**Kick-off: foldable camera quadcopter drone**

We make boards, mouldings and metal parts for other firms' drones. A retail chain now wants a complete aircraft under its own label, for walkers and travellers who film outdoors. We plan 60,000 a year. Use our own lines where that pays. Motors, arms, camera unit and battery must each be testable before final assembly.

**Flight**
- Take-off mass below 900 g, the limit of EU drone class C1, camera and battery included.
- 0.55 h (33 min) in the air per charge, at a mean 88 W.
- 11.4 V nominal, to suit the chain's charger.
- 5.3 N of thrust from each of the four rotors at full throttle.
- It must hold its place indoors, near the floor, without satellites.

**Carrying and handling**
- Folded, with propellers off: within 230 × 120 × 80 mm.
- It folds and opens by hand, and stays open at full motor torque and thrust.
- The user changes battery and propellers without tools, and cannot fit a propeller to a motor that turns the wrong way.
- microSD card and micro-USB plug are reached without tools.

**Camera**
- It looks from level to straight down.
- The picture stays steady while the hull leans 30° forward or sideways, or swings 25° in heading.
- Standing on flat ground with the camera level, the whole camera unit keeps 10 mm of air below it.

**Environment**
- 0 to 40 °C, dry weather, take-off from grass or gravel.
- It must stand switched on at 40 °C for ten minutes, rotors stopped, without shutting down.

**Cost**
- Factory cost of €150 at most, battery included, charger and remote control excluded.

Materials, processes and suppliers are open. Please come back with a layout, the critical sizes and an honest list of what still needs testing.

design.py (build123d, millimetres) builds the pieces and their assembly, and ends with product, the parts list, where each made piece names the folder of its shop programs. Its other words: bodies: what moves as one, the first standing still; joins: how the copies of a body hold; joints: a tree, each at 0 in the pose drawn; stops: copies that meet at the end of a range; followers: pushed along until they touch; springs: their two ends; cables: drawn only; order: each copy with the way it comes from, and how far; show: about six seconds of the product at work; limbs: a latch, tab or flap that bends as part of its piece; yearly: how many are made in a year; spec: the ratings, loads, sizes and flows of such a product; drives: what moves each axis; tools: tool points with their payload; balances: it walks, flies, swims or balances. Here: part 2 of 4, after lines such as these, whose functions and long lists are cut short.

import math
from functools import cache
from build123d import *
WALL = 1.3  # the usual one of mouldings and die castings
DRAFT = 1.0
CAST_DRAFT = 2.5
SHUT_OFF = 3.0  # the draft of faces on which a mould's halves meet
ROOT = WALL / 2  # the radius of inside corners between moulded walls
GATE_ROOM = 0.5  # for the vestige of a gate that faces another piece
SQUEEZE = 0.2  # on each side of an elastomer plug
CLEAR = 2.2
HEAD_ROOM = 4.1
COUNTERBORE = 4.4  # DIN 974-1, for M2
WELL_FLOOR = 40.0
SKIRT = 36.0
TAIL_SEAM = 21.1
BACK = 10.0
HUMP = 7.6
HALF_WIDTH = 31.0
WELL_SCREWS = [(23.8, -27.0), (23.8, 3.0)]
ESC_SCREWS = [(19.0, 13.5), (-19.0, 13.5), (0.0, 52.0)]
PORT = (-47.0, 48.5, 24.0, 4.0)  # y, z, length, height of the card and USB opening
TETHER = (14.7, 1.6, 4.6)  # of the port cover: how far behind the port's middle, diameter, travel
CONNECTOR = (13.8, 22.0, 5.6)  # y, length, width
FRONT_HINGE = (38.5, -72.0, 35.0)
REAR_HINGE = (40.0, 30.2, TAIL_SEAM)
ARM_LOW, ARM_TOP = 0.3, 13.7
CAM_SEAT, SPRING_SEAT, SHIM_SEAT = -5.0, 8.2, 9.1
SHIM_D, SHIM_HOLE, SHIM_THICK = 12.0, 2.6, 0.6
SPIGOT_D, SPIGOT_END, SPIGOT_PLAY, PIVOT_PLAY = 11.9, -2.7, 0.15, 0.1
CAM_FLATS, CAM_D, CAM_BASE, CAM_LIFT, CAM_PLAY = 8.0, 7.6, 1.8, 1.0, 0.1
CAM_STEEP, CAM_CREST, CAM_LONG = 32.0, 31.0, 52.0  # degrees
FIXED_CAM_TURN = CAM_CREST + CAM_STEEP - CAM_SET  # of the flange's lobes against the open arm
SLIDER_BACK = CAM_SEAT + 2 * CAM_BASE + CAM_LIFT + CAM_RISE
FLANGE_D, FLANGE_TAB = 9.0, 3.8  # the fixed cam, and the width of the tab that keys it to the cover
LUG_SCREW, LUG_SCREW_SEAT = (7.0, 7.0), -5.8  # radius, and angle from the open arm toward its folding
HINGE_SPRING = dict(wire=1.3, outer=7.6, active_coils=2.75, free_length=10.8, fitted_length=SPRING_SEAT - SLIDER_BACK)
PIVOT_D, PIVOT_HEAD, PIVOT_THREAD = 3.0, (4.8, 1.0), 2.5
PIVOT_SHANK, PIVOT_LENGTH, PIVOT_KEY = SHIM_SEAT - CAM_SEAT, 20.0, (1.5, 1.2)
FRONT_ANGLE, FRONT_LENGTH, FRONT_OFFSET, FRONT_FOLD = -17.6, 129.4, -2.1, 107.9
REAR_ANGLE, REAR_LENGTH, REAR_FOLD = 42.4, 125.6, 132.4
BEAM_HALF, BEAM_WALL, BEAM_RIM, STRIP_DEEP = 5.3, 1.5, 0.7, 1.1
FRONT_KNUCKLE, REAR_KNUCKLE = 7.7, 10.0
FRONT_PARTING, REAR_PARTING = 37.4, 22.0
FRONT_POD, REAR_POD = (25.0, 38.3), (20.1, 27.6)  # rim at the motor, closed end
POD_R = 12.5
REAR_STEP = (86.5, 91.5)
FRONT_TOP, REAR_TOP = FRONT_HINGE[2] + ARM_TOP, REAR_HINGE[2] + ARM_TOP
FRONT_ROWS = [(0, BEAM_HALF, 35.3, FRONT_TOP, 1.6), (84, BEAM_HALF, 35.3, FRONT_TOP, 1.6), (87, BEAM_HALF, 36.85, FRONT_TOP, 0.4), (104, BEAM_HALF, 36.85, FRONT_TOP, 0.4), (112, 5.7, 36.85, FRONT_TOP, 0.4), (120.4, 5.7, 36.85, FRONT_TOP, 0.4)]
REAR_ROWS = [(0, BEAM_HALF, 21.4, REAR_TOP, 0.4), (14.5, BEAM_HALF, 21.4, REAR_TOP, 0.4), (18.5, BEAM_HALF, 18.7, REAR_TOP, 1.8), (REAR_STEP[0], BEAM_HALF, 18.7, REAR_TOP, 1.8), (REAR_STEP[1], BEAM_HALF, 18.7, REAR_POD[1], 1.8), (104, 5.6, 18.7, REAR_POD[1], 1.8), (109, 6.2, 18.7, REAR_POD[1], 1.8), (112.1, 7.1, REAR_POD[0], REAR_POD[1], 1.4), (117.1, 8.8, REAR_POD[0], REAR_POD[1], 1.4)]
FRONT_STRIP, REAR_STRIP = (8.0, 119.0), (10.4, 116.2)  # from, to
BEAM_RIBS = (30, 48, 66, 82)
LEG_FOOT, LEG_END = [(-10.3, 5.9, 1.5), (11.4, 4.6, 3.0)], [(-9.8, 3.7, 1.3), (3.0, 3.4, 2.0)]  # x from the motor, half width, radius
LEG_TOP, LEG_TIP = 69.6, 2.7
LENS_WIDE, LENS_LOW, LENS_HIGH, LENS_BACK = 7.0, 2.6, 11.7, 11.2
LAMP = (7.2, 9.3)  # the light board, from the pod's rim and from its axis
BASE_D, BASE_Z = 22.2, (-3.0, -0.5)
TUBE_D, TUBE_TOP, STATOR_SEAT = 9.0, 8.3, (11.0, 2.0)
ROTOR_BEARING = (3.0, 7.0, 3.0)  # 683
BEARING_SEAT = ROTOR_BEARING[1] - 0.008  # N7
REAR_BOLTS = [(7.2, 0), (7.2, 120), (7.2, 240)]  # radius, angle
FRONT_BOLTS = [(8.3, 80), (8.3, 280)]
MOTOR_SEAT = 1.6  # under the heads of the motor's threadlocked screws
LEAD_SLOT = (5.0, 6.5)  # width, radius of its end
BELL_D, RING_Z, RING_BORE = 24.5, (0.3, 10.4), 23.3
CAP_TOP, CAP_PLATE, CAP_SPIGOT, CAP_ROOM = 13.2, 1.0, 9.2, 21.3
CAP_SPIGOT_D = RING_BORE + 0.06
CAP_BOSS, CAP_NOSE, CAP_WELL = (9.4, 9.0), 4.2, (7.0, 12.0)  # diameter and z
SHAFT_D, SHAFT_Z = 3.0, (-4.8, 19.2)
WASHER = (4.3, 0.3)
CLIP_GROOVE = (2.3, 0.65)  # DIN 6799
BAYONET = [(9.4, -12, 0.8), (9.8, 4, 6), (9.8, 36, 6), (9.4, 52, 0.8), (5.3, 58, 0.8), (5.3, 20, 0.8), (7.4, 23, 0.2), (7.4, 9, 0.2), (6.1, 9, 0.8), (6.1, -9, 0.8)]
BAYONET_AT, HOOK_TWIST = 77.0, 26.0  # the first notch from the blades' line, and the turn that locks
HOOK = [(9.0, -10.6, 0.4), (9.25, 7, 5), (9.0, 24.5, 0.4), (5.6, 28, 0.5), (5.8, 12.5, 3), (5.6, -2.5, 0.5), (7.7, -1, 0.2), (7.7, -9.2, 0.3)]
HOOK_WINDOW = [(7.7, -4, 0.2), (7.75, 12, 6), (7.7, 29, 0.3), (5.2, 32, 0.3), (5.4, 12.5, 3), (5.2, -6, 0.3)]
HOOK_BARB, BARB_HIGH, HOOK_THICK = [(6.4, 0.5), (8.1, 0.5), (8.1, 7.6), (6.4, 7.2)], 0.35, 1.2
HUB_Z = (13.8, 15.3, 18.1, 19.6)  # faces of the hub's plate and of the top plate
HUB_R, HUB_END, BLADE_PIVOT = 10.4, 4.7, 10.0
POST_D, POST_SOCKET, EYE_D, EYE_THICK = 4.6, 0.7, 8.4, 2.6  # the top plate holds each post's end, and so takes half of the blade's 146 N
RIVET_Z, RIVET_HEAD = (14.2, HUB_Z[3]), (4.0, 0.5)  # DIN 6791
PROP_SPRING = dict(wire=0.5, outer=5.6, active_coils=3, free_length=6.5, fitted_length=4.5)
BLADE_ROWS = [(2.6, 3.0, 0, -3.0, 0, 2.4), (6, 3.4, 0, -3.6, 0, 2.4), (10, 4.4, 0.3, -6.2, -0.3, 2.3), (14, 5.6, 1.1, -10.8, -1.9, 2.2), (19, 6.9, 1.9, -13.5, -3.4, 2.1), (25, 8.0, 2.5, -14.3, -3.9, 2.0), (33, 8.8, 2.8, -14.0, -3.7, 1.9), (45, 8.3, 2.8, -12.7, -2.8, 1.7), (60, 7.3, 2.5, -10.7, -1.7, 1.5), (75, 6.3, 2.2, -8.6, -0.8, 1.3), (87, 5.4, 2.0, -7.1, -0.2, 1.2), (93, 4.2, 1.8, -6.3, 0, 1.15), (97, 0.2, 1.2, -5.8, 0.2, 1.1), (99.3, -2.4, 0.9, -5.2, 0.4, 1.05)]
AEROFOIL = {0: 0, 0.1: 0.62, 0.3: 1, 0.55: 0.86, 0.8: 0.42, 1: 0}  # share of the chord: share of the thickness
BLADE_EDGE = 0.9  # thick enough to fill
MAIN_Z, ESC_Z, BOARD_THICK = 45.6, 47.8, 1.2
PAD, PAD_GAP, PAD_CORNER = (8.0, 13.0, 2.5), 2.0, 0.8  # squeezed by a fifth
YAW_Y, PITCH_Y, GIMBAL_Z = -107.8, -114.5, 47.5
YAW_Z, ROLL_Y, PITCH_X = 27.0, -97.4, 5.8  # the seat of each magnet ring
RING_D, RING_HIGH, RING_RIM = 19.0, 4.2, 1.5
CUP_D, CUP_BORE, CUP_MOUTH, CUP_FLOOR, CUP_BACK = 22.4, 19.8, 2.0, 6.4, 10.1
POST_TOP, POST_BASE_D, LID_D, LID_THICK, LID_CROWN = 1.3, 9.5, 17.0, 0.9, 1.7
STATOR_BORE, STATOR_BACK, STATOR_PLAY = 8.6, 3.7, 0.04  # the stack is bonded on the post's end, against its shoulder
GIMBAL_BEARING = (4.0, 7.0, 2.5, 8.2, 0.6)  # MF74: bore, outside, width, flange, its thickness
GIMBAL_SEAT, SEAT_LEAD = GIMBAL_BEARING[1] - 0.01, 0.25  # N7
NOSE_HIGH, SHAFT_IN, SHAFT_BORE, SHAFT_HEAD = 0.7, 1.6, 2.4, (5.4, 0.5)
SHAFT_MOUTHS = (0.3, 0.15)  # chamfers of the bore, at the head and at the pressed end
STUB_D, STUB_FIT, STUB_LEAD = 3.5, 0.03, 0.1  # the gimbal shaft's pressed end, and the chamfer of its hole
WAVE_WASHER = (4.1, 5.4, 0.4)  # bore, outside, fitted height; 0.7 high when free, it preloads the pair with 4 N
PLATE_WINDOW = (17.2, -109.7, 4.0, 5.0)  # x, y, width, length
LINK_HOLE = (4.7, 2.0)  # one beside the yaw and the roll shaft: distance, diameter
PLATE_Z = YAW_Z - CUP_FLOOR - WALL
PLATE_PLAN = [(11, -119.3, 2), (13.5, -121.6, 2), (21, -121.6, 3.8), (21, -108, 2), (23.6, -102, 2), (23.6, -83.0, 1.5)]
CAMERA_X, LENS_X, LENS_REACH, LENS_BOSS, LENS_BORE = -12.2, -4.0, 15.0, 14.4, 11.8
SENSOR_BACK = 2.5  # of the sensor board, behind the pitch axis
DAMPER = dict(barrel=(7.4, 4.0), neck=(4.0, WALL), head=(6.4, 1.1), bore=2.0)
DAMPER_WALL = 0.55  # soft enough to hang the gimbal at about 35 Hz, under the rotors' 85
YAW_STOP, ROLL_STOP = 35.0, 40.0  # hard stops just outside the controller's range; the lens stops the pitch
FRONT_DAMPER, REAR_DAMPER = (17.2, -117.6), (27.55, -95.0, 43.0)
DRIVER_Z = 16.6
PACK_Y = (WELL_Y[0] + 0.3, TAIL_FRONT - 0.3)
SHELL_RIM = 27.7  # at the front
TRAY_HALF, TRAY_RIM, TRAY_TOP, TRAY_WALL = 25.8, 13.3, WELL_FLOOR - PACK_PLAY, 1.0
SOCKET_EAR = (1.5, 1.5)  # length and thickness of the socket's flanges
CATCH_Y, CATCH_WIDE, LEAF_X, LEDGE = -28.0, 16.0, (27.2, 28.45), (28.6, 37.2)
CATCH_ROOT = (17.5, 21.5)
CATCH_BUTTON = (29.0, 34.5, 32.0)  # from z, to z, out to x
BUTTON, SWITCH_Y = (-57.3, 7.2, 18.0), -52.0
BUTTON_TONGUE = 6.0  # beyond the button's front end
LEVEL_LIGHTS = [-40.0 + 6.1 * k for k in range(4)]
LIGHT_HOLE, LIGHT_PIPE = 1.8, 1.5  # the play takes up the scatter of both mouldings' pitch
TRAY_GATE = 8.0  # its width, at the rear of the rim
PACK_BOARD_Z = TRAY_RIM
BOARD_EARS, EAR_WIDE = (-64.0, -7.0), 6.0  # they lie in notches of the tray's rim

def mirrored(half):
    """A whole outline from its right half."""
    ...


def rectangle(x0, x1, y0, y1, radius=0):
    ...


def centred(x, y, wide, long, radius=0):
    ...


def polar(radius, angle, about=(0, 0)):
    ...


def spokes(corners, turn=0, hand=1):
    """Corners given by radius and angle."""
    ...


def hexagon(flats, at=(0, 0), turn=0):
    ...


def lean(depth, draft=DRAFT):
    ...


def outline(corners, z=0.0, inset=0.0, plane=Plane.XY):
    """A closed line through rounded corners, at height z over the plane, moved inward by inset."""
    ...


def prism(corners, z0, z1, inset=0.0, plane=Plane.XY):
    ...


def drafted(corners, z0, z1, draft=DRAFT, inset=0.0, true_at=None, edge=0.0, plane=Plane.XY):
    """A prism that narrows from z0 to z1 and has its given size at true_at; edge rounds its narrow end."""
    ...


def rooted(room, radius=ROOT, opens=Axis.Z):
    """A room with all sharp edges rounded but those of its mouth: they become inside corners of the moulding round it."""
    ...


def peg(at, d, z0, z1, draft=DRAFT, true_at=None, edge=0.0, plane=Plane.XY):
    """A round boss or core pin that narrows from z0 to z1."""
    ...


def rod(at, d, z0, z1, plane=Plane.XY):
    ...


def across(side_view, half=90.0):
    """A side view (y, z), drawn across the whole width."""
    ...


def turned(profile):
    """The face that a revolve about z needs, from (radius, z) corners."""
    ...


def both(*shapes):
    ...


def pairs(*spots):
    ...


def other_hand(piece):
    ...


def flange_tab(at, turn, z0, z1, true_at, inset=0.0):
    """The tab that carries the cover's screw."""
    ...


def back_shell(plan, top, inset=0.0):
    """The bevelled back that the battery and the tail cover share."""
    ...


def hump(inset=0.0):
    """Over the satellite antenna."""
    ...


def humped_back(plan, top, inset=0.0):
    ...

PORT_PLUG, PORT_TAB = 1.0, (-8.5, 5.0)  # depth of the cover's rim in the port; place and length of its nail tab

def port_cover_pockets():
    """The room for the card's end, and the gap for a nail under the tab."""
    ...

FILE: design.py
def make_port_cover():
    """Built flat: x along the hull, y toward the belly, z outward from the wall. Pulled out, it swivels on its barbed tether."""
    (_, _, long, high), (behind, d, travel) = PORT, TETHER
    barb = -travel - 0.9
    with BuildPart() as cover:
        add(drafted(rectangle(-long / 2 - 0.8, behind + 2, -high / 2 - 0.8, high / 2 + 0.8, 1.8), 0, 0.8, 15))
        add(drafted(centred(PORT_TAB[0], high / 2 + 0.7, PORT_TAB[1], 2.6, 0.8), 0.1, 1.5, 3))
        add(drafted(centred(0, 0, long, high, 1.2), 0, -PORT_PLUG, inset=-SQUEEZE / 2 - 0.02))
        add(port_cover_pockets(), mode=Mode.SUBTRACT)
        add([peg((behind, 0), d, 0, barb, 0.5, barb), peg((behind, 0), d + 1, barb, barb - 1.5, 25)])
    return cover.part


def make_thermal_pad():
    with BuildPart() as pad:
        with BuildSketch():
            RectangleRounded(*PAD[:2], PAD_CORNER)
        extrude(amount=PAD[2])
    return pad.part


# ---------------------------------------------------------------- arms and hinges
def rows_between(rows, start, end):
    """The beam's sections from start to end."""
    def row_at(x):
        a, b = next((a, b) for a, b in zip(rows, rows[1:]) if a[0] <= x <= b[0])
        return tuple(u + (v - u) * (x - a[0]) / (b[0] - a[0]) for u, v in zip(a, b))
    return [row_at(start), *[r for r in rows if start < r[0] < end], row_at(end)]


def along(sections):
    return Solid.make_loft([outline(corners, x, plane=Plane.YZ) for x, corners in sections], ruled=True)


def beam(rows, y, parting):
    def section(half, low, top, radius):
        return [(y + u, *rest) for u, *rest in mirrored([(half - lean(parting - low, 2), low, radius), (half, parting), (half - lean(top - parting), top)])]
    return along([(x, section(*row)) for x, *row in rows])


def rebate(x):
    """Deeper where the strip runs down the rear arm's step."""
    return STRIP_DEEP + 0.5 * (x in REAR_STEP)


def beam_channel(rows, y, parting, span):
    """The wire channel, with the rebate for the strip."""
    def section(x, half, low, top, _):
        rim, ledge = half - lean(top - parting) - BEAM_RIM, top - rebate(x)
        inner = rim + BEAM_RIM - BEAM_WALL
        return [(y + u, *rest) for u, *rest in mirrored([(inner - lean(ledge - low - WALL, 0.6), low + WALL, 0.8), (inner, ledge), (rim - lean(STRIP_DEEP), ledge), (rim + lean(1), top + 1)])]
    with BuildPart() as channel:
        add(along([(row[0], section(*row)) for row in rows_between(rows, span[0] - 0.5, span[1] + 0.5)]))
        top = rows[0][3]
        add(drafted(rectangle(*span, -20, 20), top + 2, top - 20, true_at=rows[-1][3]), mode=Mode.INTERSECT)
        add([drafted(centred(x, y, 0.9, 12), top - 20, top - 7, true_at=top - 7) for x in BEAM_RIBS], mode=Mode.SUBTRACT)
    return channel.part


def arm_strip(rows, parting, span):
    def section(x, half, _, top, __):
        rim = half - lean(top - parting) - BEAM_RIM - 0.06
        return mirrored([(rim - lean(STRIP_DEEP, 2), top - rebate(x)), (rim, top)])
    with BuildPart() as strip:
        add(along([(row[0], section(*row)) for row in rows_between(rows, span[0] + 0.1, span[1] - 0.1)]))
    return strip.part


def spindle(at, d, low, parting, top, edge=0.0):
    """A round body that has its draft both ways from the parting."""
    return [peg(at, d, parting, low), peg(at, d, parting, top, edge=edge)]


def wire_chamber(level, radius, y, notch):
    """The room round the pivot's boss, its way to the channel, and the notch toward the fuselage."""
    top, floor = level + ARM_TOP + 1, level + SHIM_SEAT
    fan = [polar(1, sum(notch) / 2 + 180), *[polar(radius + 3, notch[0] + (notch[1] - notch[0]) * k / 3) for k in range(4)]]
    return [peg((0, 0), 2 * (radius - WALL), top, floor, true_at=top - 1), drafted(rectangle(2, radius + 2, y - 3.5, y + 3.5), top, floor, true_at=top - 1), drafted(fan, top, floor, true_at=floor)]


def cam_pocket(level):
    """The sliding cam's hexagon with its lead-in, and the bore on the pivot."""
    plan, mouth = hexagon(CAM_FLATS + CAM_PLAY), level + SPIGOT_END
    return [drafted(plan, mouth - 1, level + SPRING_SEAT, 0.5, true_at=level + SLIDER_BACK + 0.8), drafted(plan, mouth - 0.2, mouth + 0.55, 30, true_at=mouth + 0.5), peg((0, 0), PIVOT_D + PIVOT_PLAY, level + SPRING_SEAT - 1, level + SHIM_SEAT + 0.3, 0.5, level + SHIM_SEAT)]


def leg(inset=0.0, low=FRONT_PARTING, top=LEG_TOP):
    """The landing leg, from the pod to its tip."""
    def section(z):
        t = (z - FRONT_PARTING) / (LEG_TOP - FRONT_PARTING)
        inner, outer = [[u + (v - u) * t for u, v in zip(a, b)] for a, b in zip(LEG_FOOT, LEG_END)]
        return outline([(FRONT_LENGTH + x, FRONT_OFFSET + side * half, radius) for (x, half, radius), side in ((inner, -1), (outer, -1), (outer, 1), (inner, 1))], z, inset)
    return Solid.make_loft([section(low), section(top)], ruled=True)


FRONT_MOTOR, REAR_MOTOR = (FRONT_LENGTH, FRONT_OFFSET), (REAR_LENGTH, 0.0)


@cache
def front_arm_outside():
    level = FRONT_HINGE[2]
    with BuildPart() as arm:
        add(beam(FRONT_ROWS, FRONT_OFFSET, FRONT_PARTING))
        add(spindle((0, 0), 2 * FRONT_KNUCKLE, level + ARM_LOW, FRONT_PARTING, FRONT_TOP))
        add(peg((0, 0), SPIGOT_D, level + 1, level + SPIGOT_END, 0.5, level + SPIGOT_END, 0.4))
        add(spindle(FRONT_MOTOR, 2 * POD_R + 0.2, FRONT_POD[0], FRONT_PARTING, FRONT_POD[1], 0.8))
        add(leg())
    return arm.part


@cache
def front_arm_belly_pockets():
    seat = FRONT_POD[0] - BASE_Z[0] + MOTOR_SEAT
    with BuildPart() as pockets:
        add(beam_channel(FRONT_ROWS, FRONT_OFFSET, FRONT_PARTING, FRONT_STRIP))
        add(wire_chamber(FRONT_HINGE[2], FRONT_KNUCKLE, FRONT_OFFSET, (70, 218)))
        add([peg(polar(*bolt, FRONT_MOTOR), COUNTERBORE, 45, seat, 0.5, seat) for bolt in FRONT_BOLTS])
    return pockets.part


@cache
def front_arm_back_pockets():
    rim, end = FRONT_POD
    x, y = FRONT_MOTOR
    seat = rim - BASE_Z[0]
    with BuildPart() as pockets:
        add(peg(FRONT_MOTOR, BASE_D + 0.2, rim - 1, end - WALL, true_at=seat))
        add(leg(WALL, end - 3, LEG_TOP + 0.5))
        passage, floor = rectangle(x - 11, x - 6, y - 2.8, y + 2.8, 0.7), FRONT_ROWS[-1][2] + WALL  # wires into the channel
        add([drafted(passage, seat, floor, 0.5, true_at=floor), drafted(passage, floor, FRONT_TOP - STRIP_DEEP - 0.2, SHUT_OFF)])
        add(drafted(centred(x + POD_R - 1, y, 6, LENS_WIDE), rim - 1, rim + LENS_HIGH, true_at=rim + LENS_HIGH))
        add([peg(polar(*bolt, FRONT_MOTOR), COUNTERBORE + 2.2, end, seat, true_at=seat) for bolt in FRONT_BOLTS], mode=Mode.SUBTRACT)
        add([peg(polar(*bolt, FRONT_MOTOR), CLEAR, seat - 1, seat + MOTOR_SEAT + 0.3, true_at=seat + MOTOR_SEAT) for bolt in FRONT_BOLTS])
        add(cam_pocket(FRONT_HINGE[2]))
    return pockets.part


@cache
def make_front_arm_right():
    with BuildPart() as arm:
        add(front_arm_outside())
        add(front_arm_belly_pockets(), mode=Mode.SUBTRACT)
        add(front_arm_back_pockets(), mode=Mode.SUBTRACT)
    return arm.part


def make_front_arm_left():
    return other_hand(make_front_arm_right())


def bolt_square(bolt, side, radius):
    return [(*polar(side / math.sqrt(2), bolt[1] + 45 + 90 * k, polar(*bolt, REAR_MOTOR)), radius) for k in range(4)]


@cache
def rear_arm_outside():
    level = REAR_HINGE[2]
    with BuildPart() as arm:
        add(beam(REAR_ROWS, 0, REAR_PARTING))
        add(spindle((0, 0), 2 * REAR_KNUCKLE, level + ARM_LOW, REAR_PARTING, REAR_TOP))
        add(peg((0, 0), SPIGOT_D, level + 1, level + SPIGOT_END, 0.5, level + SPIGOT_END, 0.4))
        add(spindle(REAR_MOTOR, 2 * POD_R, REAR_POD[0], REAR_PARTING, REAR_POD[1], 0.5))
    return arm.part


@cache
def rear_arm_belly_pockets():
    level, seat = REAR_HINGE[2], REAR_POD[0] - BASE_Z[0] + MOTOR_SEAT
    with BuildPart() as pockets:
        add(peg((0, 0), 2 * (REAR_KNUCKLE - WALL) - 0.4, level + SHIM_SEAT + 1, level + ARM_LOW + WALL, true_at=level + SHIM_SEAT))
        add(peg((0, 0), SPIGOT_D, level, level + SHIM_SEAT + 2, true_at=level + SHIM_SEAT), mode=Mode.SUBTRACT)
        add(wire_chamber(level, REAR_KNUCKLE, 0, (78, 198)))
        for inner, top in ((SPIGOT_D / 2 - 0.5, SHIM_SEAT - 0.3), (SHIM_D / 2 + 0.15, SHIM_SEAT + 0.45)):  # ribs that brace the boss and centre the shim
            rib = drafted(rectangle(inner, REAR_KNUCKLE - 1, -0.45, 0.45), level + 1, level + top, 0.5, true_at=level + SHIM_SEAT)
            add([rib.rotate(Axis.Z, turn) for turn in (60, 180, 300)], mode=Mode.SUBTRACT)
        add(beam_channel(REAR_ROWS, 0, REAR_PARTING, REAR_STRIP))
        add([drafted(bolt_square(bolt, HEAD_ROOM, 0.4), 30, seat, true_at=seat) for bolt in REAR_BOLTS])
    return pockets.part


@cache
def rear_arm_back_pockets():
    rim, end = REAR_POD
    seat = rim - BASE_Z[0]
    with BuildPart() as pockets:
        add(peg(REAR_MOTOR, BASE_D + 0.2, rim - 1, end - WALL, SHUT_OFF, seat))
        add([drafted(bolt_square((radius + 0.6, angle), 7.3, 1.2), end, seat, true_at=seat) for radius, angle in REAR_BOLTS], mode=Mode.SUBTRACT)
        add([peg(polar(*bolt, REAR_MOTOR), CLEAR, seat - 1, seat + MOTOR_SEAT + 0.3, true_at=seat + MOTOR_SEAT) for bolt in REAR_BOLTS])
        add(cam_pocket(REAR_HINGE[2]))
    return pockets.part


@cache
def make_rear_arm_right():
    with BuildPart() as arm:
        add(rear_arm_outside())
        add(rear_arm_belly_pockets(), mode=Mode.SUBTRACT)
        add(rear_arm_back_pockets(), mode=Mode.SUBTRACT)
    return arm.part


def make_rear_arm_left():
    return other_hand(make_rear_arm_right())


def make_front_arm_strip():
    return arm_strip(FRONT_ROWS, FRONT_PARTING, FRONT_STRIP)


def make_rear_arm_strip():
    return arm_strip(REAR_ROWS, REAR_PARTING, REAR_STRIP)


def leg_tip_core():
    return drafted(centred((LEG_END[0][0] + LEG_END[1][0]) / 2, 0, 7.4, 2, 0.8), -3.5, 0.6)


def make_leg_tip():
    (x0, half0, radius0), (x1, half1, radius1) = LEG_END
    plan = [(x0, -half0, radius0), (x1, -half1, radius1), (x1, half1, radius1), (x0, half0, radius0)]
    with BuildPart() as tip:
        add(drafted(plan, 0, LEG_TIP, 8, edge=0.7))
        add(drafted(plan, 0, -3, DRAFT, WALL - SQUEEZE))
        add(leg_tip_core(), mode=Mode.SUBTRACT)
    return tip.part


def make_light_lens():
    """Built flat: x across the pod, y from its rim, z outward from the motor's axis."""
    with BuildPart() as lens:
        add(drafted(rectangle(-LENS_WIDE / 2 + 0.03, LENS_WIDE / 2 - 0.03, 0.1, LENS_HIGH - 0.03, 0.6), LENS_BACK, POD_R - 0.15))
        add(drafted(rectangle(-LENS_WIDE / 2 + 0.3, LENS_WIDE / 2 - 0.3, LENS_LOW, LENS_HIGH - 0.3, 1.2), POD_R - 0.4, POD_R + 0.5, 3, edge=0.4))
        add([drafted(centred(x, LAMP[0], 1.1, 6, 0.3), LENS_BACK, LAMP[1]) for x in (-2.7, 2.7)])  # carry the light board
    return lens.part


@cache
def cam_lobes():
    """Two helical lobes of a face cam whose back lies on z = 0."""
    def sector(rise):
        start, end = (side * (CAM_CREST / 2 + flank * (1 - rise / CAM_LIFT)) for side, flank in ((-1, CAM_STEEP), (1, CAM_LONG)))
        inner, outer, z = PIVOT_D / 2 + 0.35, CAM_D / 2, CAM_BASE + rise
        spots = [[(*polar(r, a), z) for a in (start, (start + end) / 2, end)] for r in (inner, outer)]
        return Wire([Edge.make_three_point_arc(*spots[0]), Edge.make_line(spots[0][2], spots[1][2]), Edge.make_three_point_arc(*spots[1][::-1]), Edge.make_line(spots[1][0], spots[0][0])])
    lobe = Solid.make_loft([sector(CAM_LIFT * k / 4) for k in range(5)])
    return [lobe, lobe.rotate(Axis.Z, 180)]


@cache
def make_hinge_cam_ccw():
    """It slides in the arm."""
    with BuildPart() as cam:
        add(drafted(hexagon(CAM_FLATS), CAM_BASE, 0, 0.5))
        add(cam_lobes())
        add(rod((0, 0), PIVOT_D + PIVOT_PLAY, -1, 5), mode=Mode.SUBTRACT)
    return cam.part


def make_hinge_cam_cw():
    return other_hand(make_hinge_cam_ccw())


FLANGE_SCREW = polar(LUG_SCREW[0], LUG_SCREW[1] - FIXED_CAM_TURN)


@cache
def hinge_flange_blank():
    with BuildPart() as flange:
        add(peg((0, 0), FLANGE_D, CAM_BASE, 0, 0.5, 0))
        add(flange_tab((0, 0), LUG_SCREW[1] - FIXED_CAM_TURN, CAM_BASE, 0, 0))
        add(cam_lobes())
        add(rod((0, 0), PIVOT_D + PIVOT_PLAY, -1, 5), mode=Mode.SUBTRACT)
    return flange.part


@cache
def make_hinge_flange_ccw():
    """The fixed cam: it bears on the pivot's head, and the cover is screwed to it."""
    with BuildPart() as flange:
        add(hinge_flange_blank())
        add(rod(FLANGE_SCREW, 1.6, -1, 5), mode=Mode.SUBTRACT)  # M1.6
    return flange.part


def make_hinge_flange_cw():
    return other_hand(make_hinge_flange_ccw())


def make_hinge_shim():
    return ring(SHIM_D, SHIM_HOLE, 0, SHIM_THICK)


def coil(wire, outer, fitted_length, **_):
    with BuildPart() as spring:
        with BuildSketch():
            Circle(outer / 2)
            Circle(outer / 2 - wire, mode=Mode.SUBTRACT)
        extrude(amount=fitted_length)
    return spring.part


def make_hinge_spring():
    return coil(**HINGE_SPRING)


def make_pivot():
    """A shoulder screw that carries both cams, draws the spring in and clamps the shim to the insert, threadlocked; the face under its head is z = 0."""
    (d, high), r, tip = PIVOT_HEAD, PIVOT_D / 2, PIVOT_THREAD / 2
    with BuildPart() as pivot:
        revolve(turned([(0, high), (d / 2, high, 0.3), (d / 2, 0), (r, 0), (r, -PIVOT_SHANK), (tip, -PIVOT_SHANK), (tip, -PIVOT_LENGTH), (0, -PIVOT_LENGTH)]), Axis.Z)
        with BuildSketch(Plane.XY.offset(high)):
            RegularPolygon(PIVOT_KEY[0] / 2, 6, major_radius=False)
        extrude(amount=-PIVOT_KEY[1], mode=Mode.SUBTRACT)
    return pivot.part


# ---------------------------------------------------------------- rotor motors and propellers
def make_motor_base():
    low, high = BASE_Z
    seat, wide = BEARING_SEAT / 2, ROTOR_BEARING[2]
    step_r, step_z = STATOR_SEAT[0] / 2, STATOR_SEAT[1]
    outside = [(BASE_D / 2 - 0.3, low), (BASE_D / 2, low + 0.3), (BASE_D / 2, high), (step_r, high), (step_r, step_z), (TUBE_D / 2, step_z), (TUBE_D / 2, TUBE_TOP - 0.3), (TUBE_D / 2 - 0.3, TUBE_TOP)]
    inside = [(seat + 0.2, TUBE_TOP), (seat, TUBE_TOP - 0.2), (seat, TUBE_TOP - wide), (seat - 0.5, TUBE_TOP - wide), (seat - 0.5, low + wide), (seat, low + wide), (seat, low + 0.2), (seat + 0.2, low)]
    with BuildPart() as base:
        revolve(turned(outside + inside), Axis.Z)
        add([rod(polar(*bolt), 2, low, high) for bolt in REAR_BOLTS + FRONT_BOLTS], mode=Mode.SUBTRACT)  # M2
        with BuildSketch(Plane.XY.offset(low)):
            with Locations((-LEAD_SLOT[1] - 5, 0)):
                SlotOverall(10, LEAD_SLOT[0])
        extrude(amount=high - low, mode=Mode.SUBTRACT)
    return base.part


def bayonet_openings(hand=1):
    return [spokes(BAYONET, BAYONET_AT + 120 * k, hand) for k in range(3)]


@cache
def make_motor_cap_ccw():
    rim, under = RING_Z[1], CAP_TOP - CAP_PLATE
    spigot, bore = CAP_SPIGOT_D / 2, SHAFT_D / 2
    profile = [(bore, TUBE_TOP), (CAP_NOSE / 2, TUBE_TOP), (CAP_NOSE / 2, CAP_BOSS[1]), (CAP_BOSS[0] / 2, CAP_BOSS[1]), (CAP_BOSS[0] / 2, under), (CAP_ROOM / 2, under), (CAP_ROOM / 2, CAP_SPIGOT), (spigot - 0.3, CAP_SPIGOT), (spigot, CAP_SPIGOT + 0.3), (spigot, rim), (BELL_D / 2, rim), (BELL_D / 2, CAP_TOP - 0.6), (BELL_D / 2 - 0.6, CAP_TOP), (CAP_WELL[0] / 2, CAP_TOP), (CAP_WELL[0] / 2, CAP_WELL[1]), (bore, CAP_WELL[1])]
    with BuildPart() as cap:
        revolve(turned(profile), Axis.Z)
        add([prism(opening, under, CAP_TOP) for opening in bayonet_openings()], mode=Mode.SUBTRACT)
    return cap.part


def make_motor_cap_cw():
    return other_hand(make_motor_cap_ccw())


CLIP_Z = BASE_Z[0] - WASHER[1]
SHAFT_FIT, BEARING_FIT = 0.02, -0.005  # over the cap's reamed hole; g5, so that it slides into the bearings and no force passes their balls
SHAFT_STEP = TUBE_TOP + 0.2


def make_motor_shaft():
    (low, top), (groove, wide) = SHAFT_Z, CLIP_GROOVE
    r, seat = (SHAFT_D + BEARING_FIT) / 2, (SHAFT_D + SHAFT_FIT) / 2
    with BuildPart() as shaft:
        revolve(turned([(0, low), (r - 0.2, low), (r, low + 0.2), (r, CLIP_Z - wide), (groove / 2, CLIP_Z - wide), (groove / 2, CLIP_Z), (r, CLIP_Z), (r, SHAFT_STEP), (seat, SHAFT_STEP), (seat, top - 0.4), (seat - 0.4, top), (0, top)]), Axis.Z)
    return shaft.part


def hub_plan(waist):
    """Two round ends and a round waist, joined by straight flanks."""
    slant = math.asin((waist - HUB_END) / BLADE_PIVOT)
    x, y = waist / math.sin(slant), waist / math.cos(slant)
    return [(x, 0, HUB_END), (0, y, waist), (-x, 0, HUB_END), (0, -y, waist)]


PIVOTS = [(BLADE_PIVOT, 0), (-BLADE_PIVOT, 0)]


def at_hooks(shape):
    return [shape.rotate(Axis.Z, BAYONET_AT + 120 * k) for k in range(3)]


@cache
def hub_upper_pockets():
    """The windows through which the hooks' feet are formed, and the holes for shaft and rivets."""
    under = CAP_TOP - CAP_PLATE
    with BuildPart() as pockets:
        add(at_hooks(drafted(spokes(HOOK_WINDOW), 21, under, true_at=under)))
        add(at_hooks(drafted(spokes(HOOK_BARB), under - 0.3, under + BARB_HIGH, 5, true_at=under)), mode=Mode.SUBTRACT)  # barbs that drop into the cap's notches
        add([peg((0, 0), SHAFT_D + 0.1, 21, 16, 0.5, 16), *[peg(at, 2.1, 21, RIVET_Z[0] - 0.3, 0.5, RIVET_Z[0]) for at in PIVOTS]])
    return pockets.part


@cache
def hub_lower_pockets():
    ceiling = CAP_WELL[1] + PROP_SPRING["fitted_length"]
    grip = peg((0, 0), PROP_SPRING["outer"] - 0.05, ceiling - 1, ceiling, 0.5, ceiling)  # keeps the spring's end coil in the hub
    return [grip, peg((0, 0), PROP_SPRING["outer"] + 0.3, HUB_Z[0] - 1, ceiling - 0.7, true_at=ceiling), *[peg(at, RIVET_HEAD[0] + 0.2, HUB_Z[0] - 1, RIVET_Z[0], true_at=RIVET_Z[0]) for at in PIVOTS]]


@cache
def make_propeller_hub_ccw():
    """Its hooks enter a cap of its own hand only."""
    low, floor, top, _ = HUB_Z
    with BuildPart() as hub:
        add(drafted(hub_plan(HUB_R), low, floor, edge=0.4))
        add(peg((0, 0), 8.6, floor, top))
        add([peg(at, POST_D, floor, top + POST_SOCKET, 0.5) for at in PIVOTS])
        add([drafted(centred(0, y, 5, 1.3, 0.5), floor, top) for y in (-8.9, 8.9)])  # blade stops
        add(at_hooks(drafted(spokes(HOOK), low, CAP_TOP - CAP_PLATE - HOOK_THICK)))
        add(hub_upper_pockets(), mode=Mode.SUBTRACT)
        add(hub_lower_pockets(), mode=Mode.SUBTRACT)
    return hub.part


def make_propeller_hub_cw():
    return other_hand(make_propeller_hub_ccw())


def hub_plate_sockets():
    ceiling = HUB_Z[2] + POST_SOCKET
    return [peg(at, POST_D, HUB_Z[2] - 1, ceiling, true_at=ceiling) for at in PIVOTS]


def make_hub_plate():
    with BuildPart() as plate:
        add(drafted(hub_plan(HUB_R - 0.6), *HUB_Z[2:], edge=0.6))
        add(hub_plate_sockets(), mode=Mode.SUBTRACT)
        add([peg(at, d, 21, HUB_Z[2], true_at=HUB_Z[2]) for at, d in (((0, 0), SHAFT_D + 0.3), *[(at, 2.1) for at in PIVOTS])], mode=Mode.SUBTRACT)
    return plate.part


def blade_line(row, t, side=0):
    """A point of one section, t of the way from the leading edge: on its mean line, or on its upper or lower face."""
    x, lead_y, lead_z, trail_y, trail_z, thick = row
    camber = 0.045 * (lead_y - trail_y) * min(max(x - 8, 0) / 10, 1)
    high = BLADE_EDGE + (thick - BLADE_EDGE) * AEROFOIL[t]
    return Vector(x, lead_y + (trail_y - lead_y) * t + BLADE_EDGE * (t - 0.5), lead_z + (trail_z - lead_z) * t + 4 * camber * t * (1 - t) + side * high / 2)


def blade_section(row):
    faces = [Edge.make_spline([blade_line(row, t, side) for t in AEROFOIL], parameters=list(AEROFOIL)) for side in (1, -1)]
    noses = [Edge.make_three_point_arc(blade_line(row, t, 1), blade_line(row, t) + Vector(0, BLADE_EDGE * (0.5 - t)), blade_line(row, t, -1)) for t in (0, 1)]
    return Wire([faces[0], noses[1], faces[1], noses[0]])


def blade_eye():
    return spindle((0, 0), EYE_D, -EYE_THICK / 2, 0, EYE_THICK / 2)


@cache
def make_blade_ccw():
    with BuildPart() as blade:
        add(Solid.make_loft([blade_section(row) for row in BLADE_ROWS]))
        add(blade_eye())
        add(rod((0, 0), POST_D + 0.2, -2, 2), mode=Mode.SUBTRACT)
    return blade.part


def make_blade_cw():
    return other_hand(make_blade_ccw())


def make_propeller_spring():
    return coil(**PROP_SPRING)


# ---------------------------------------------------------------- gimbal
# Each motor's plane lies on its magnet ring's seat, with z toward the part that it turns.
YAW = Plane((0, YAW_Y, YAW_Z), (1, 0, 0), (0, 0, 1))
ROLL = Plane((0, ROLL_Y, GIMBAL_Z), (1, 0, 0), (0, -1, 0))
PITCH = Plane((PITCH_X, PITCH_Y, GIMBAL_Z), (0, 0, -1), (-1, 0, 0))
LENS = Plane((LENS_X, PITCH_Y, GIMBAL_Z), (1, 0, 0), (0, -1, 0))
FLEX_HOLE = ((0, -8.2), 2.6)  # in each motor's floor
FLOOR_BACK = CUP_FLOOR + WALL


def ring_seat(plane, deep):
    """The recess for a magnet ring, round the nose that bears on the bearing's inner ring."""
    with BuildPart() as seat:
        add(peg((0, 0), RING_D + 0.05, -deep - 1, 0, CAST_DRAFT, 0, plane=plane))
        add(peg((0, 0), SHAFT_HEAD[0], 1, -NOSE_HIGH, CAST_DRAFT, -NOSE_HIGH, plane=plane), mode=Mode.SUBTRACT)
    return seat.part


def stator_post(plane):
    with BuildPart() as post:
        add(peg((0, 0), POST_BASE_D, -FLOOR_BACK, -STATOR_BACK, 1.5, -CUP_FLOOR, plane=plane))
        add(peg((0, 0), STATOR_BORE - STATOR_PLAY, -STATOR_BACK, -POST_TOP, 0.5, plane=plane))
    return post.part


def cup_room(plane):
    with BuildPart() as room:
        add(peg((0, 0), CUP_BORE, 0, -CUP_FLOOR, CAST_DRAFT, -CUP_FLOOR, plane=plane))
        add(stator_post(plane), mode=Mode.SUBTRACT)
    return room.part


def lid_room(plane):
    ledge = -CUP_BACK + LID_THICK
    return [peg((0, 0), LID_D + 2.25, -CUP_BACK - 1, ledge, CAST_DRAFT, ledge, plane=plane), peg((0, 0), LID_D + 0.3, -CUP_BACK - 1, -FLOOR_BACK, CAST_DRAFT, -FLOOR_BACK, plane=plane)]

def lead_in(d, wide, z, inward, plane):
    return peg((0, 0), d + 2 * wide, z - inward * 0.1, z + inward * 2 * wide, 45, z, plane=plane)


def bearing_bore(plane):
    return [rod((0, 0), GIMBAL_SEAT, -FLOOR_BACK - 0.5, 0, plane), *[lead_in(GIMBAL_SEAT, SEAT_LEAD, z, inward, plane) for z, inward in ((-FLOOR_BACK, 1), (-POST_TOP, -1))]]


def flex_hole(plane):
    return rod(*FLEX_HOLE, -FLOOR_BACK - 0.5, -CUP_FLOOR + 0.5, plane)


def shaft_hole(plane):
    return [rod((0, 0), STUB_D, -1, 3, plane), lead_in(STUB_D, STUB_LEAD, -NOSE_HIGH, 1, plane)]


def link_hole(plane, side):
    return rod((0, side * LINK_HOLE[0]), LINK_HOLE[1], -0.5, SHAFT_IN + 0.5, plane)


def barrel(plane, start, end, edge):
    solid = rod((0, 0), CUP_D, start, end, plane)
    return solid.fillet(edge, solid.faces().sort_by(Axis(plane.origin, plane.z_dir * (end - start)))[-1].edges())


EAR_X = REAR_DAMPER[0] - DAMPER["barrel"][1] - WALL / 2
DRIVER_POSTS = pairs((15.0, -96.0))
YAW_LOW, YAW_ARM = YAW_Z - RING_HIGH, 6.5  # the yaw link's underside, and half its arm's width
ROLL_LUG = (10.3, 2.4, 1.1, 2.85)  # radius, width, thickness, how far behind the ring's seat it ends


@cache
def gimbal_plate_casting():
    top = PLATE_Z + WALL
    _, y, z = REAR_DAMPER
    with BuildPart() as plate:
        add(drafted(mirrored(PLATE_PLAN), PLATE_Z, top, CAST_DRAFT))
        add(peg((0, YAW_Y), CUP_D - 0.2, top, top + 1.7, CAST_DRAFT))
        add(peg((0, YAW_Y), CUP_BORE, top + 2, top, CAST_DRAFT, top), mode=Mode.SUBTRACT)
        add(stator_post(YAW))
        ear = prism([(y - 6.5, top - 0.5), (y + 4.6, top - 0.5), (y + 3.7, z + 3.7, 3.5), (y - 3.7, z + 3.7, 3.5)], EAR_X - 2, EAR_X + 2, plane=Plane.YZ)
        add(both(ear & drafted(centred(EAR_X - 0.4, y, WALL + 0.8, 20), top - 0.5, z + 4, 1, true_at=top)))
        add([peg(at, 4.2, PLATE_Z, DRIVER_Z + 0.8, CAST_DRAFT) for at in DRIVER_POSTS])
        radius, stud = 16, 3
        add(both(peg(polar(radius, 90 - YAW_STOP - math.degrees(math.asin((YAW_ARM + stud / 2) / radius)), (0, YAW_Y)), stud, top, YAW_LOW + 1.8, CAST_DRAFT)))  # yaw stops
        add([peg(at, DAMPER["neck"][0] + 0.1, top + 1, PLATE_Z, CAST_DRAFT, PLATE_Z) for at in pairs(FRONT_DAMPER)], mode=Mode.SUBTRACT)
        add(both(drafted(centred(*PLATE_WINDOW, 0.8), top + 1, PLATE_Z, CAST_DRAFT, true_at=PLATE_Z)), mode=Mode.SUBTRACT)
    return plate.part


def make_gimbal_plate():
    with BuildPart() as plate:
        add(gimbal_plate_casting())
        add([*bearing_bore(YAW), flex_hole(YAW)], mode=Mode.SUBTRACT)
        add(rod(REAR_DAMPER[1:], DAMPER["neck"][0] + 0.1, -30, 30, Plane.YZ), mode=Mode.SUBTRACT)
        add([rod(at, 1.6, DRIVER_Z, PLATE_Z + WALL) for at in DRIVER_POSTS], mode=Mode.SUBTRACT)  # M1.6
    return plate.part


ROLL_FACE = ROLL_Y + CUP_MOUTH
YAW_ARM_FOOT = YAW_Z + SHAFT_IN + 3  # below this level the arm's face leans forward


def yaw_link_front():
    """All that lies ahead of the arm's face."""
    low = YAW_LOW - 1
    return across([(ROLL_FACE, 80), (ROLL_FACE, YAW_ARM_FOOT), (ROLL_FACE - lean(YAW_ARM_FOOT - low, SHUT_OFF), low), (-140, low), (-140, 80)], 30)


@cache
def yaw_link_rear_room():
    """Behind the roll motor, and the channel up the arm."""
    with BuildPart() as room:
        add(lid_room(ROLL))
        add(drafted(rectangle(-4.8, 4.8, YAW_LOW + 1.6 - GIMBAL_Z, -CUP_D / 2 - 1, 1.5), -CUP_BACK - 1, -CUP_MOUTH - 1.6, CAST_DRAFT, true_at=-CUP_BACK, plane=ROLL))
        add(drafted(rectangle(-2, 2, -14, -7), -CUP_BACK - 1, -FLOOR_BACK, CAST_DRAFT, true_at=-FLOOR_BACK, plane=ROLL))
    return room.part


def roll_notch():
    """In the rim of the roll motor's cup; the roll link's lug stops at its ends."""
    radius, wide, _, deep = ROLL_LUG
    half = ROLL_STOP + math.degrees(wide / 2 / radius)
    fan = drafted([(0, 0), polar(20, -90 - half), polar(20, -90 + half)], -1, -deep - 0.25, CAST_DRAFT, true_at=-CUP_MOUTH, plane=ROLL)
    return fan & peg((0, 0), CUP_D + 0.3, 0, -deep - 1, CAST_DRAFT, -deep, plane=ROLL)


@cache
def yaw_link_casting():
    top = YAW_Z + SHAFT_IN
    with BuildPart() as link:
        add(peg((0, YAW_Y), CUP_D - 0.2, YAW_LOW, top, CAST_DRAFT, edge=0.8))
        add(drafted(rectangle(-6.4, 6.4, -102, ROLL_FACE + 0.5), YAW_LOW, top, CAST_DRAFT))
        add(barrel(ROLL, -CUP_MOUTH, -CUP_BACK, 1.2))
        add(drafted(mirrored([(YAW_ARM, YAW_LOW - GIMBAL_Z, 1), (8, -6)]), 0, -CUP_BACK + 1.4, 0, plane=ROLL) - yaw_link_front())
        add([ring_seat(YAW, RING_HIGH), cup_room(ROLL), roll_notch(), yaw_link_rear_room()], mode=Mode.SUBTRACT)
    return link.part


YAW_FLEX_HOLE = (YAW_Z + SHAFT_IN + 1.4, 2.6)  # z and diameter, through the arm


def make_yaw_link():
    with BuildPart() as link:
        add(yaw_link_casting())
        add([*shaft_hole(YAW), link_hole(YAW, -1), *bearing_bore(ROLL), flex_hole(ROLL), rod((0, YAW_FLEX_HOLE[0] - GIMBAL_Z), YAW_FLEX_HOLE[1], -1, -6, ROLL)], mode=Mode.SUBTRACT)
    return link.part


ROLL_DISC = 4.1  # its front, before the ring's seat
PITCH_FACE = PITCH_X + CUP_MOUTH


def roll_link_dish():
    return peg((0, 0), 13.6, ROLL_DISC + 1, SHAFT_IN, 10, ROLL_DISC, plane=ROLL)


@cache
def roll_link_inner_room():
    with BuildPart() as room:
        add(cup_room(PITCH))
        add(drafted(rectangle(-5.5, 5.5, -12.6, -8.5, 1), -1, -CUP_FLOOR, CAST_DRAFT, true_at=-CUP_FLOOR, plane=PITCH))
        add(drafted(rectangle(-1.5, 1.5, -10.4, -6.2, 0.8), -CUP_FLOOR + 0.5, -FLOOR_BACK, CAST_DRAFT, true_at=-FLOOR_BACK, plane=PITCH))  # the harness passes the floor aslant
    return room.part


def roll_link_pocket():
    """Cores the arm's corner from behind."""
    return drafted(rectangle(11.5, 13.8, -5.2, 5.2, 0.9), -RING_RIM - 1, 2.8, CAST_DRAFT, true_at=2.8, plane=ROLL)


@cache
def roll_link_casting():
    with BuildPart() as link:
        add(peg((0, 0), CUP_D, ROLL_DISC, -RING_RIM, CAST_DRAFT, plane=ROLL))
        add(barrel(PITCH, -CUP_MOUTH, -CUP_BACK, 1.2))
        rear = PITCH_Y - ROLL_Y - RING_RIM
        add(drafted(mirrored([(7.4, rear, 1.5), (9.2, -5.5)]), -CUP_MOUTH, -CUP_BACK + 0.6, 0, edge=0.6, plane=PITCH))
        add(drafted(rectangle(4, PITCH_FACE + 1, -7.9, 7.9), ROLL_DISC, -RING_RIM, 5.5, plane=ROLL))
        radius, wide, thick, deep = ROLL_LUG
        add(drafted(centred(0, -radius, wide, thick), -RING_RIM, -deep, CAST_DRAFT, plane=ROLL))
        add([ring_seat(ROLL, RING_RIM), roll_link_dish(), roll_link_pocket(), roll_link_inner_room(), *lid_room(PITCH)], mode=Mode.SUBTRACT)
    return link.part


def make_roll_link():
    with BuildPart() as link:
        add(roll_link_casting())
        add([*shaft_hole(ROLL), link_hole(ROLL, 1), *bearing_bore(PITCH)], mode=Mode.SUBTRACT)
    return link.part


CAMERA_LONG = PITCH_X - CAMERA_X


@cache
def camera_room():
    with BuildPart() as room:
        add(peg((0, 0), CUP_D - 2 * WALL, CAMERA_LONG + 1, SHAFT_IN, 1.5, CAMERA_LONG, plane=PITCH))
        for side in (1, -1):  # rails for the sensor board
            add(drafted(centred(side * 9.6, -SENSOR_BACK - 0.65, 4, 1.3), 0, CAMERA_LONG - 2, 0.5, true_at=CAMERA_LONG / 2, plane=PITCH), mode=Mode.SUBTRACT)
    return room.part


def lens_bore():
    return [peg((0, 0), LENS_BORE, LENS_REACH + 1, LENS_REACH - 3, 1.5, LENS_REACH - 3, plane=LENS), peg((0, 0), 9.2, LENS_REACH, 6, 1.5, 8, plane=LENS)]


@cache
def camera_housing_casting():
    top = GIMBAL_Z + CUP_D / 2
    with BuildPart() as housing:
        add(rod((0, 0), CUP_D, -RING_RIM, CAMERA_LONG, PITCH))
        revolve(LENS * turned([(0, 5), (LENS_BOSS / 2 + 0.8, 5), (LENS_BOSS / 2 + 0.8, 8.5, 2), (LENS_BOSS / 2, 12, 6), (LENS_BOSS / 2 - 0.1, LENS_REACH, 0.4), (0, LENS_REACH)]), Axis(LENS.origin, LENS.z_dir))
        add([drafted(centred(-9.5 + 2.7 * k, PITCH_Y + 0.6, 1.3, 6, 0.4), top + 1, top - 0.6, 5, true_at=top - 0.6) for k in range(6)], mode=Mode.SUBTRACT)
        add([ring_seat(PITCH, RING_RIM), camera_room(), *lens_bore()], mode=Mode.SUBTRACT)
    return housing.part


def make_camera_housing():
    with BuildPart() as housing:
        add(camera_housing_casting())
        add(shaft_hole(PITCH), mode=Mode.SUBTRACT)
    return housing.part


def make_camera_cap():
    """Ribbed, to cool the sensor; z = 0 lies on the housing's rim."""
    thick, pitch = 1.9, 2.35
    with BuildPart() as cap:
        add(peg((0, 0), CUP_D, 0, thick, CAST_DRAFT, edge=1.0))
        add(peg((0, 0), CUP_D - 2 * WALL - 0.1, 0, -1, CAST_DRAFT))
        add(peg((0, 0), CUP_D - 4 * WALL, -2, 0, CAST_DRAFT, 0), mode=Mode.SUBTRACT)
        for x in [(k - 3.5) * pitch for k in range(8)]:
            add(drafted(centred(x, 0, 1.2, 2 * math.sqrt(9.3**2 - (abs(x) + 0.4) ** 2), 0.4), thick + 0.5, thick - 0.7, 8, true_at=thick - 0.7), mode=Mode.SUBTRACT)
    return cap.part


LID_FLAT = LID_D / 2 + 0.6  # for the gate's vestige


def motor_lid_room():
    with BuildPart() as room:
        revolve(turned([(0, -1), (LID_D / 2, -1), (LID_D / 2 - 0.05, 0.3), (5.4, LID_CROWN, 5), (0, LID_CROWN)]), Axis.Z)
    return room.part


def make_motor_lid():
    """Dished, so that the harness has room to bend into the shaft."""
    rim, top = LID_D / 2 + 1, LID_CROWN + LID_THICK
    with BuildPart() as lid:
        revolve(turned([(0, 0), (rim, 0), (rim - 0.05, LID_THICK + 0.1, 0.4), (5.6, top, 6), (0, top)]), Axis.Z)
        add(motor_lid_room(), mode=Mode.SUBTRACT)
        add(drafted(rectangle(LID_FLAT, rim + 1, -rim, rim), top, -1, 3, true_at=0), mode=Mode.SUBTRACT)
    return lid.part


WASHER_SEAT = FLOOR_BACK + GIMBAL_BEARING[4]
SHAFT_NECK = WASHER_SEAT + WAVE_WASHER[2]


def make_gimbal_shaft():
    """It slides through both bearings and is pressed into the link up to its shoulder."""
    r, stub, (d, high), bore = (GIMBAL_BEARING[0] + BEARING_FIT) / 2, (STUB_D + STUB_FIT) / 2, SHAFT_HEAD, SHAFT_BORE / 2
    back, (wide, narrow) = -SHAFT_NECK - high, SHAFT_MOUTHS
    outside = [(d / 2, back), (d / 2, -SHAFT_NECK), (r, -SHAFT_NECK), (r, -NOSE_HIGH), (stub, -NOSE_HIGH), (stub, SHAFT_IN - 0.3), (stub - 0.15, SHAFT_IN)]
    with BuildPart() as shaft:
        revolve(turned([*outside, (bore + narrow, SHAFT_IN), (bore, SHAFT_IN - narrow), (bore, back + wide), (bore + wide, back)]), Axis.Z)
    return shaft.part


def make_isolator():
    """A hollow rubber barrel with a button at each end; z = 0 is its middle."""
    (d, long), (neck, grip), (head, high), bore = DAMPER.values()
    end = [(d / 2, long / 2, 1.3), (neck / 2, long / 2), (neck / 2, long / 2 + grip), (head / 2, long / 2 + grip), (head / 2, long / 2 + grip + high, 0.7), (bore / 2, long / 2 + grip + high)]
    end += [(bore / 2, long / 2 - DAMPER_WALL), (d / 2 - DAMPER_WALL, long / 2 - DAMPER_WALL, 1.3 - DAMPER_WALL)]
    with BuildPart() as isolator:
        revolve(turned(end + [(r, -z, *rest) for r, z, *rest in reversed(end)]), Axis.Z)
    return isolator.part


# ---------------------------------------------------------------- battery
def pack_ends(inset=0.0, floor=5.0, half=40.0, edge=0.0):
    """The room between the pack's front and rear, down to a floor."""
    return drafted(rectangle(-half, half, *PACK_Y, 2.4), 40, floor, 0.5, inset, SKIRT, edge)


PACK_PLAN = rectangle(-HALF_WIDTH + 0.45, HALF_WIDTH - 0.45, -95, 70, 6)


@cache
def battery_shell_outside():
    y, wide, long = BUTTON
    with BuildPart() as shell:
        add(humped_back(PACK_PLAN, SKIRT + 1))
        add(pack_ends(), mode=Mode.INTERSECT)
        add(drafted(centred(0, y, wide, long, 1.8), BACK - 1, BACK + 2, true_at=BACK + WALL), mode=Mode.SUBTRACT)
        add([peg((0, y), LIGHT_HOLE, BACK - 1, BACK + 2, true_at=BACK + WALL) for y in LEVEL_LIGHTS], mode=Mode.SUBTRACT)
    return shell.part


@cache
def battery_shell_inside():
    gap, (low, _, _) = 0.3, CATCH_BUTTON
    front, rear, flare = CATCH_Y - CATCH_WIDE / 2 - gap, CATCH_Y + CATCH_WIDE / 2 + gap, lean(SKIRT - low, SHUT_OFF)
    rim = [(-110, SHELL_RIM), (-61.6, SHELL_RIM), (-59.7, SKIRT - gap), (front - flare, SKIRT - gap), (front, low - gap), (rear, low - gap), (rear + flare, SKIRT - gap), (0.2, SKIRT - gap, 1.5), (3.7, TAIL_SEAM - gap, 2.8), (14.5, TAIL_SEAM - gap), (15, 13.8), (50, 13.8), (50, 60), (-110, 60)]
    with BuildPart() as room:
        ribs = [drafted(rectangle(TRAY_HALF + 0.55, 31, y - 0.45, y + 0.45), TRAY_RIM - 1, SKIRT - 1.5, 0.5, true_at=SKIRT - 1.5) for y in PACK_RIBS]
        between_skirts = rooted(back_shell(PACK_PLAN, SKIRT + 2, WALL) & pack_ends(WALL, TRAY_RIM))
        add(rooted(between_skirts - both(*ribs), ROOT / 2))
        trough = TRAY_HALF - 1.1 + WALL + lean(SKIRT - TRAY_RIM, 0.5)  # it leaves the ledges to which the tray is welded
        add([pack_ends(WALL, BACK + WALL, trough, ROOT), hump(WALL) & pack_ends(WALL, HUMP + WALL, trough, ROOT)])
        add([peg(at, 3, BACK, PACK_BOARD_Z, true_at=PACK_BOARD_Z) for at in PACK_POSTS], mode=Mode.SUBTRACT)
        add(drafted(centred(0, PACK_Y[1] - WALL - 1, TRAY_GATE + 2, 2 + 2 * GATE_ROOM, 0.5), TRAY_RIM + 1, TRAY_RIM - GATE_ROOM, true_at=TRAY_RIM))  # beside the tray's gate
        add(across(rim, 60))
    return room.part


PACK_RIBS = (-57.0, -42.0, -14.0, -2.0)  # back the skirts where fingers grip them
PACK_POSTS = pairs((12.0, -68.0), (12.0, -52.0), (12.0, 2.0))  # carry the board


def make_battery_shell():
    with BuildPart() as shell:
        add(battery_shell_outside())
        add(battery_shell_inside(), mode=Mode.SUBTRACT)
    return shell.part


TRAY_PLAN = rectangle(-TRAY_HALF, TRAY_HALF, PACK_Y[0] + WALL + 0.5, PACK_Y[1] - WALL - 0.5, 2.8)


def socket_plan(ears=0.0):
    y, long, wide = CONNECTOR
    return centred(0, y, long + 2 * ears, wide, 0.5)


@cache
def battery_tray_room():
    """The cells' room, less the socket's seat, with the notches for the board."""
    long, thick = SOCKET_EAR
    with BuildPart() as room:
        add(drafted(TRAY_PLAN, TRAY_RIM - 1, TRAY_TOP - TRAY_WALL, 0.5, TRAY_WALL, TRAY_TOP, TRAY_WALL / 2))
        add(drafted(socket_plan(long), TRAY_TOP, TRAY_TOP - thick - TRAY_WALL, inset=0.25 - TRAY_WALL), mode=Mode.SUBTRACT)
        add([drafted(centred(0, y, 2 * TRAY_HALF + 2, EAR_WIDE + 0.2), TRAY_RIM - 1, TRAY_RIM + THIN_BOARD + 0.05, 3, true_at=TRAY_RIM + THIN_BOARD) for y in BOARD_EARS])
    return room.part


def battery_tray_window():
    """For the socket, whose flanges bear on its step when the pack is pushed in."""
    long, thick = SOCKET_EAR
    step = TRAY_TOP - thick
    return [drafted(socket_plan(long), TRAY_TOP + 1, step, inset=0.25, true_at=step), drafted(socket_plan(), step + 0.5, step - TRAY_WALL - 0.2, inset=0.27, true_at=step - TRAY_WALL)]


def make_battery_tray():
    with BuildPart() as tray:
        add(drafted(TRAY_PLAN, TRAY_RIM, TRAY_TOP, 0.5, true_at=TRAY_TOP, edge=1.5 * TRAY_WALL))
        for beside, top in ((CATCH_WIDE / 2 + 0.45, CATCH_ROOT[1]), (3, CATCH_ROOT[0])):  # ribs that locate the catches for welding
            add(both(*[drafted(centred(TRAY_HALF + 0.4, CATCH_Y + y, 1.4, 0.8), TRAY_RIM, top, 0.5) for y in (-beside, beside)]))
        add([battery_tray_room(), *battery_tray_window()], mode=Mode.SUBTRACT)
    return tray.part


HOOK_OUT = 29.45  # the hook's tip


def catch_core():
    low, high, out = CATCH_BUTTON
    half = CATCH_WIDE / 2 - 1.4
    return drafted(rectangle(-half, half, low + 1.3, high - 1.3, 0.5), LEAF_X[0] - 1, out - WALL, 2, true_at=LEAF_X[0])


def make_battery_catch():
    """A leaf with a button and a hook, built flat: x along the pack, y toward the belly, z outward."""
    inner, outer = LEAF_X
    low, high, out = CATCH_BUTTON
    half, top = CATCH_WIDE / 2, WELL_FLOOR - 0.5
    with BuildPart() as catch:
        add(drafted(rectangle(-half, half, CATCH_ROOT[0], top, 0.6), inner, outer))
        add(drafted(rectangle(-half, half, *CATCH_ROOT, 0.6), inner, TRAY_HALF + lean(TRAY_TOP - CATCH_ROOT[1], 0.5) + 0.03))
        add(drafted(rectangle(-half + 0.1, half - 0.1, low, high, 1.2), outer, out, 2, edge=0.6))
        add(catch_core(), mode=Mode.SUBTRACT)
        hook = LEDGE[1]
        add(prism([(hook, outer), (hook + 0.01, HOOK_OUT), (hook + 0.6, HOOK_OUT), (top - 0.1, outer)], -half + 0.8, half - 0.8, plane=Plane.YZ))
    return catch.part


def make_power_button():
    """Its tongue is welded to the shell; z = 0 lies on the shell's inner face."""
    _, wide, long = BUTTON
    with BuildPart() as button:
        add(drafted(centred(0, 0, wide - 0.3, long - 0.3, 1.65), 0, -WALL - 0.1, edge=0.3))
        add(drafted(rectangle(-2.5, 2.5, -long / 2 - BUTTON_TONGUE, 0, 1), 0, 1.1))
        add(peg((0, SWITCH_Y - BUTTON[0]), 2.0, 0, 1.0))  # 0.15 short of the switch
    return button.part


def make_light_guide():
    """z = 0 lies on the shell's inner face."""
    with BuildPart() as guide:
        add(drafted(rectangle(-2.2, 2.2, LEVEL_LIGHTS[0] - 2.5, LEVEL_LIGHTS[-1] + 2.5, 1), 0, 1.1))
        add([peg((0, y), LIGHT_PIPE, 0, -WALL) for y in LEVEL_LIGHTS])
    return guide.part


# ---------------------------------------------------------------- circuit boards, bare
THIN_BOARD = 0.8
USB_AT, CARD_AT = (26.0, PORT[0] + 7.4), (20.1, PORT[0] - 5.4)  # on a tongue, so that a plug seats through the wall and the card springs 3 mm out of it
MAIN_PLAN = mirrored([(18.5, -75, 1), (18.5, -63, 1), (27.6, -63, 1), (27.6, 8, 1)])
MAIN_PLAN[2:3] = [(28.95, -63, 1), (28.95, USB_AT[1] + 5, 1), (27.6, USB_AT[1] + 7, 1)]
MAIN_HOLES = [(at, CLEAR) for at in pairs(*WELL_SCREWS)]
ESC_PLAN = mirrored([(23.4, 9.5, 1), (23.4, 55.5, 1), (17.5, 55.5, 1), (17.5, 61.5, 1)])
ESC_HOLES = [(at, CLEAR) for at in ESC_SCREWS]
PACK_BOARD_PLAN = mirrored([(23.5, -73, 1), *[(x, y + side * EAR_WIDE / 2, 0.6) for y in BOARD_EARS for x, side in ((23.5, -1), (TRAY_HALF, -1), (TRAY_HALF, 1), (23.5, 1))], (23.5, 15.8, 1)])
DRIVER_PLAN = rectangle(-21, 21, -103.5, -83.5, 1)
DRIVER_HOLES = [(at, 1.8) for at in DRIVER_POSTS]
SENSOR_PLAN = rectangle(-7, 7.6, -8.9, 8.9, 0.5)
LIGHT_PLAN = rectangle(-4, 4, -3.4, 3.4, 0.5)
# Where leads end on the boards
PHASE_X, FRONT_PHASE_Y, REAR_PHASE_Y = 21.2, (19.0, 23.4, 27.8), (35.0, 39.4, 43.8)
LINK_X, LINK_Y, SIGNAL_Y = (-14.6, 14.6), (1.0, 12.0), (3.5, 19.0)
LIGHT_LAND, INERTIAL_LAND_Y = (2.0, 1.3), -12.4
RECEIVER_PLUG, COMPASS_PLUG, GIMBAL_PLUG, PLUG_MOUTH = (9.3, -3.0), (8.4, -71.6), (-3.6, -70.0), 4.4  # all on the open side of the main board
DRIVER_LAND_Y, HARNESS_PITCH, SENSOR_LAND_X = (-85.6, -101.6), 1.05, 5.6
BLADE, BLADE_X = (0.6, 3.2), [2.0 * k - 9 for k in range(10)]  # contacts of the battery's plug
LIGHT_PLUG, AERIAL_PLUG, BLOWER_PLUG = (15.4, -71.0), (15.9, -65.5), (-12.5, -7.0)
TAB_X, PACK_PAD_Y = (20.8, 14.5, 6.5), 12.8
ANGLE_BOARD = (CUP_BORE - 0.2, POST_BASE_D + 0.1)


def bare_board(plan, thick, holes=()):
    with BuildPart() as board:
        add(prism(plan, 0, thick))
        for at, d in holes:
            add(rod(at, d, 0, thick), mode=Mode.SUBTRACT)
    return board.part


def make_main_board():
    return bare_board(MAIN_PLAN, BOARD_THICK, MAIN_HOLES)


def make_speed_controller():
    return bare_board(ESC_PLAN, BOARD_THICK, ESC_HOLES)
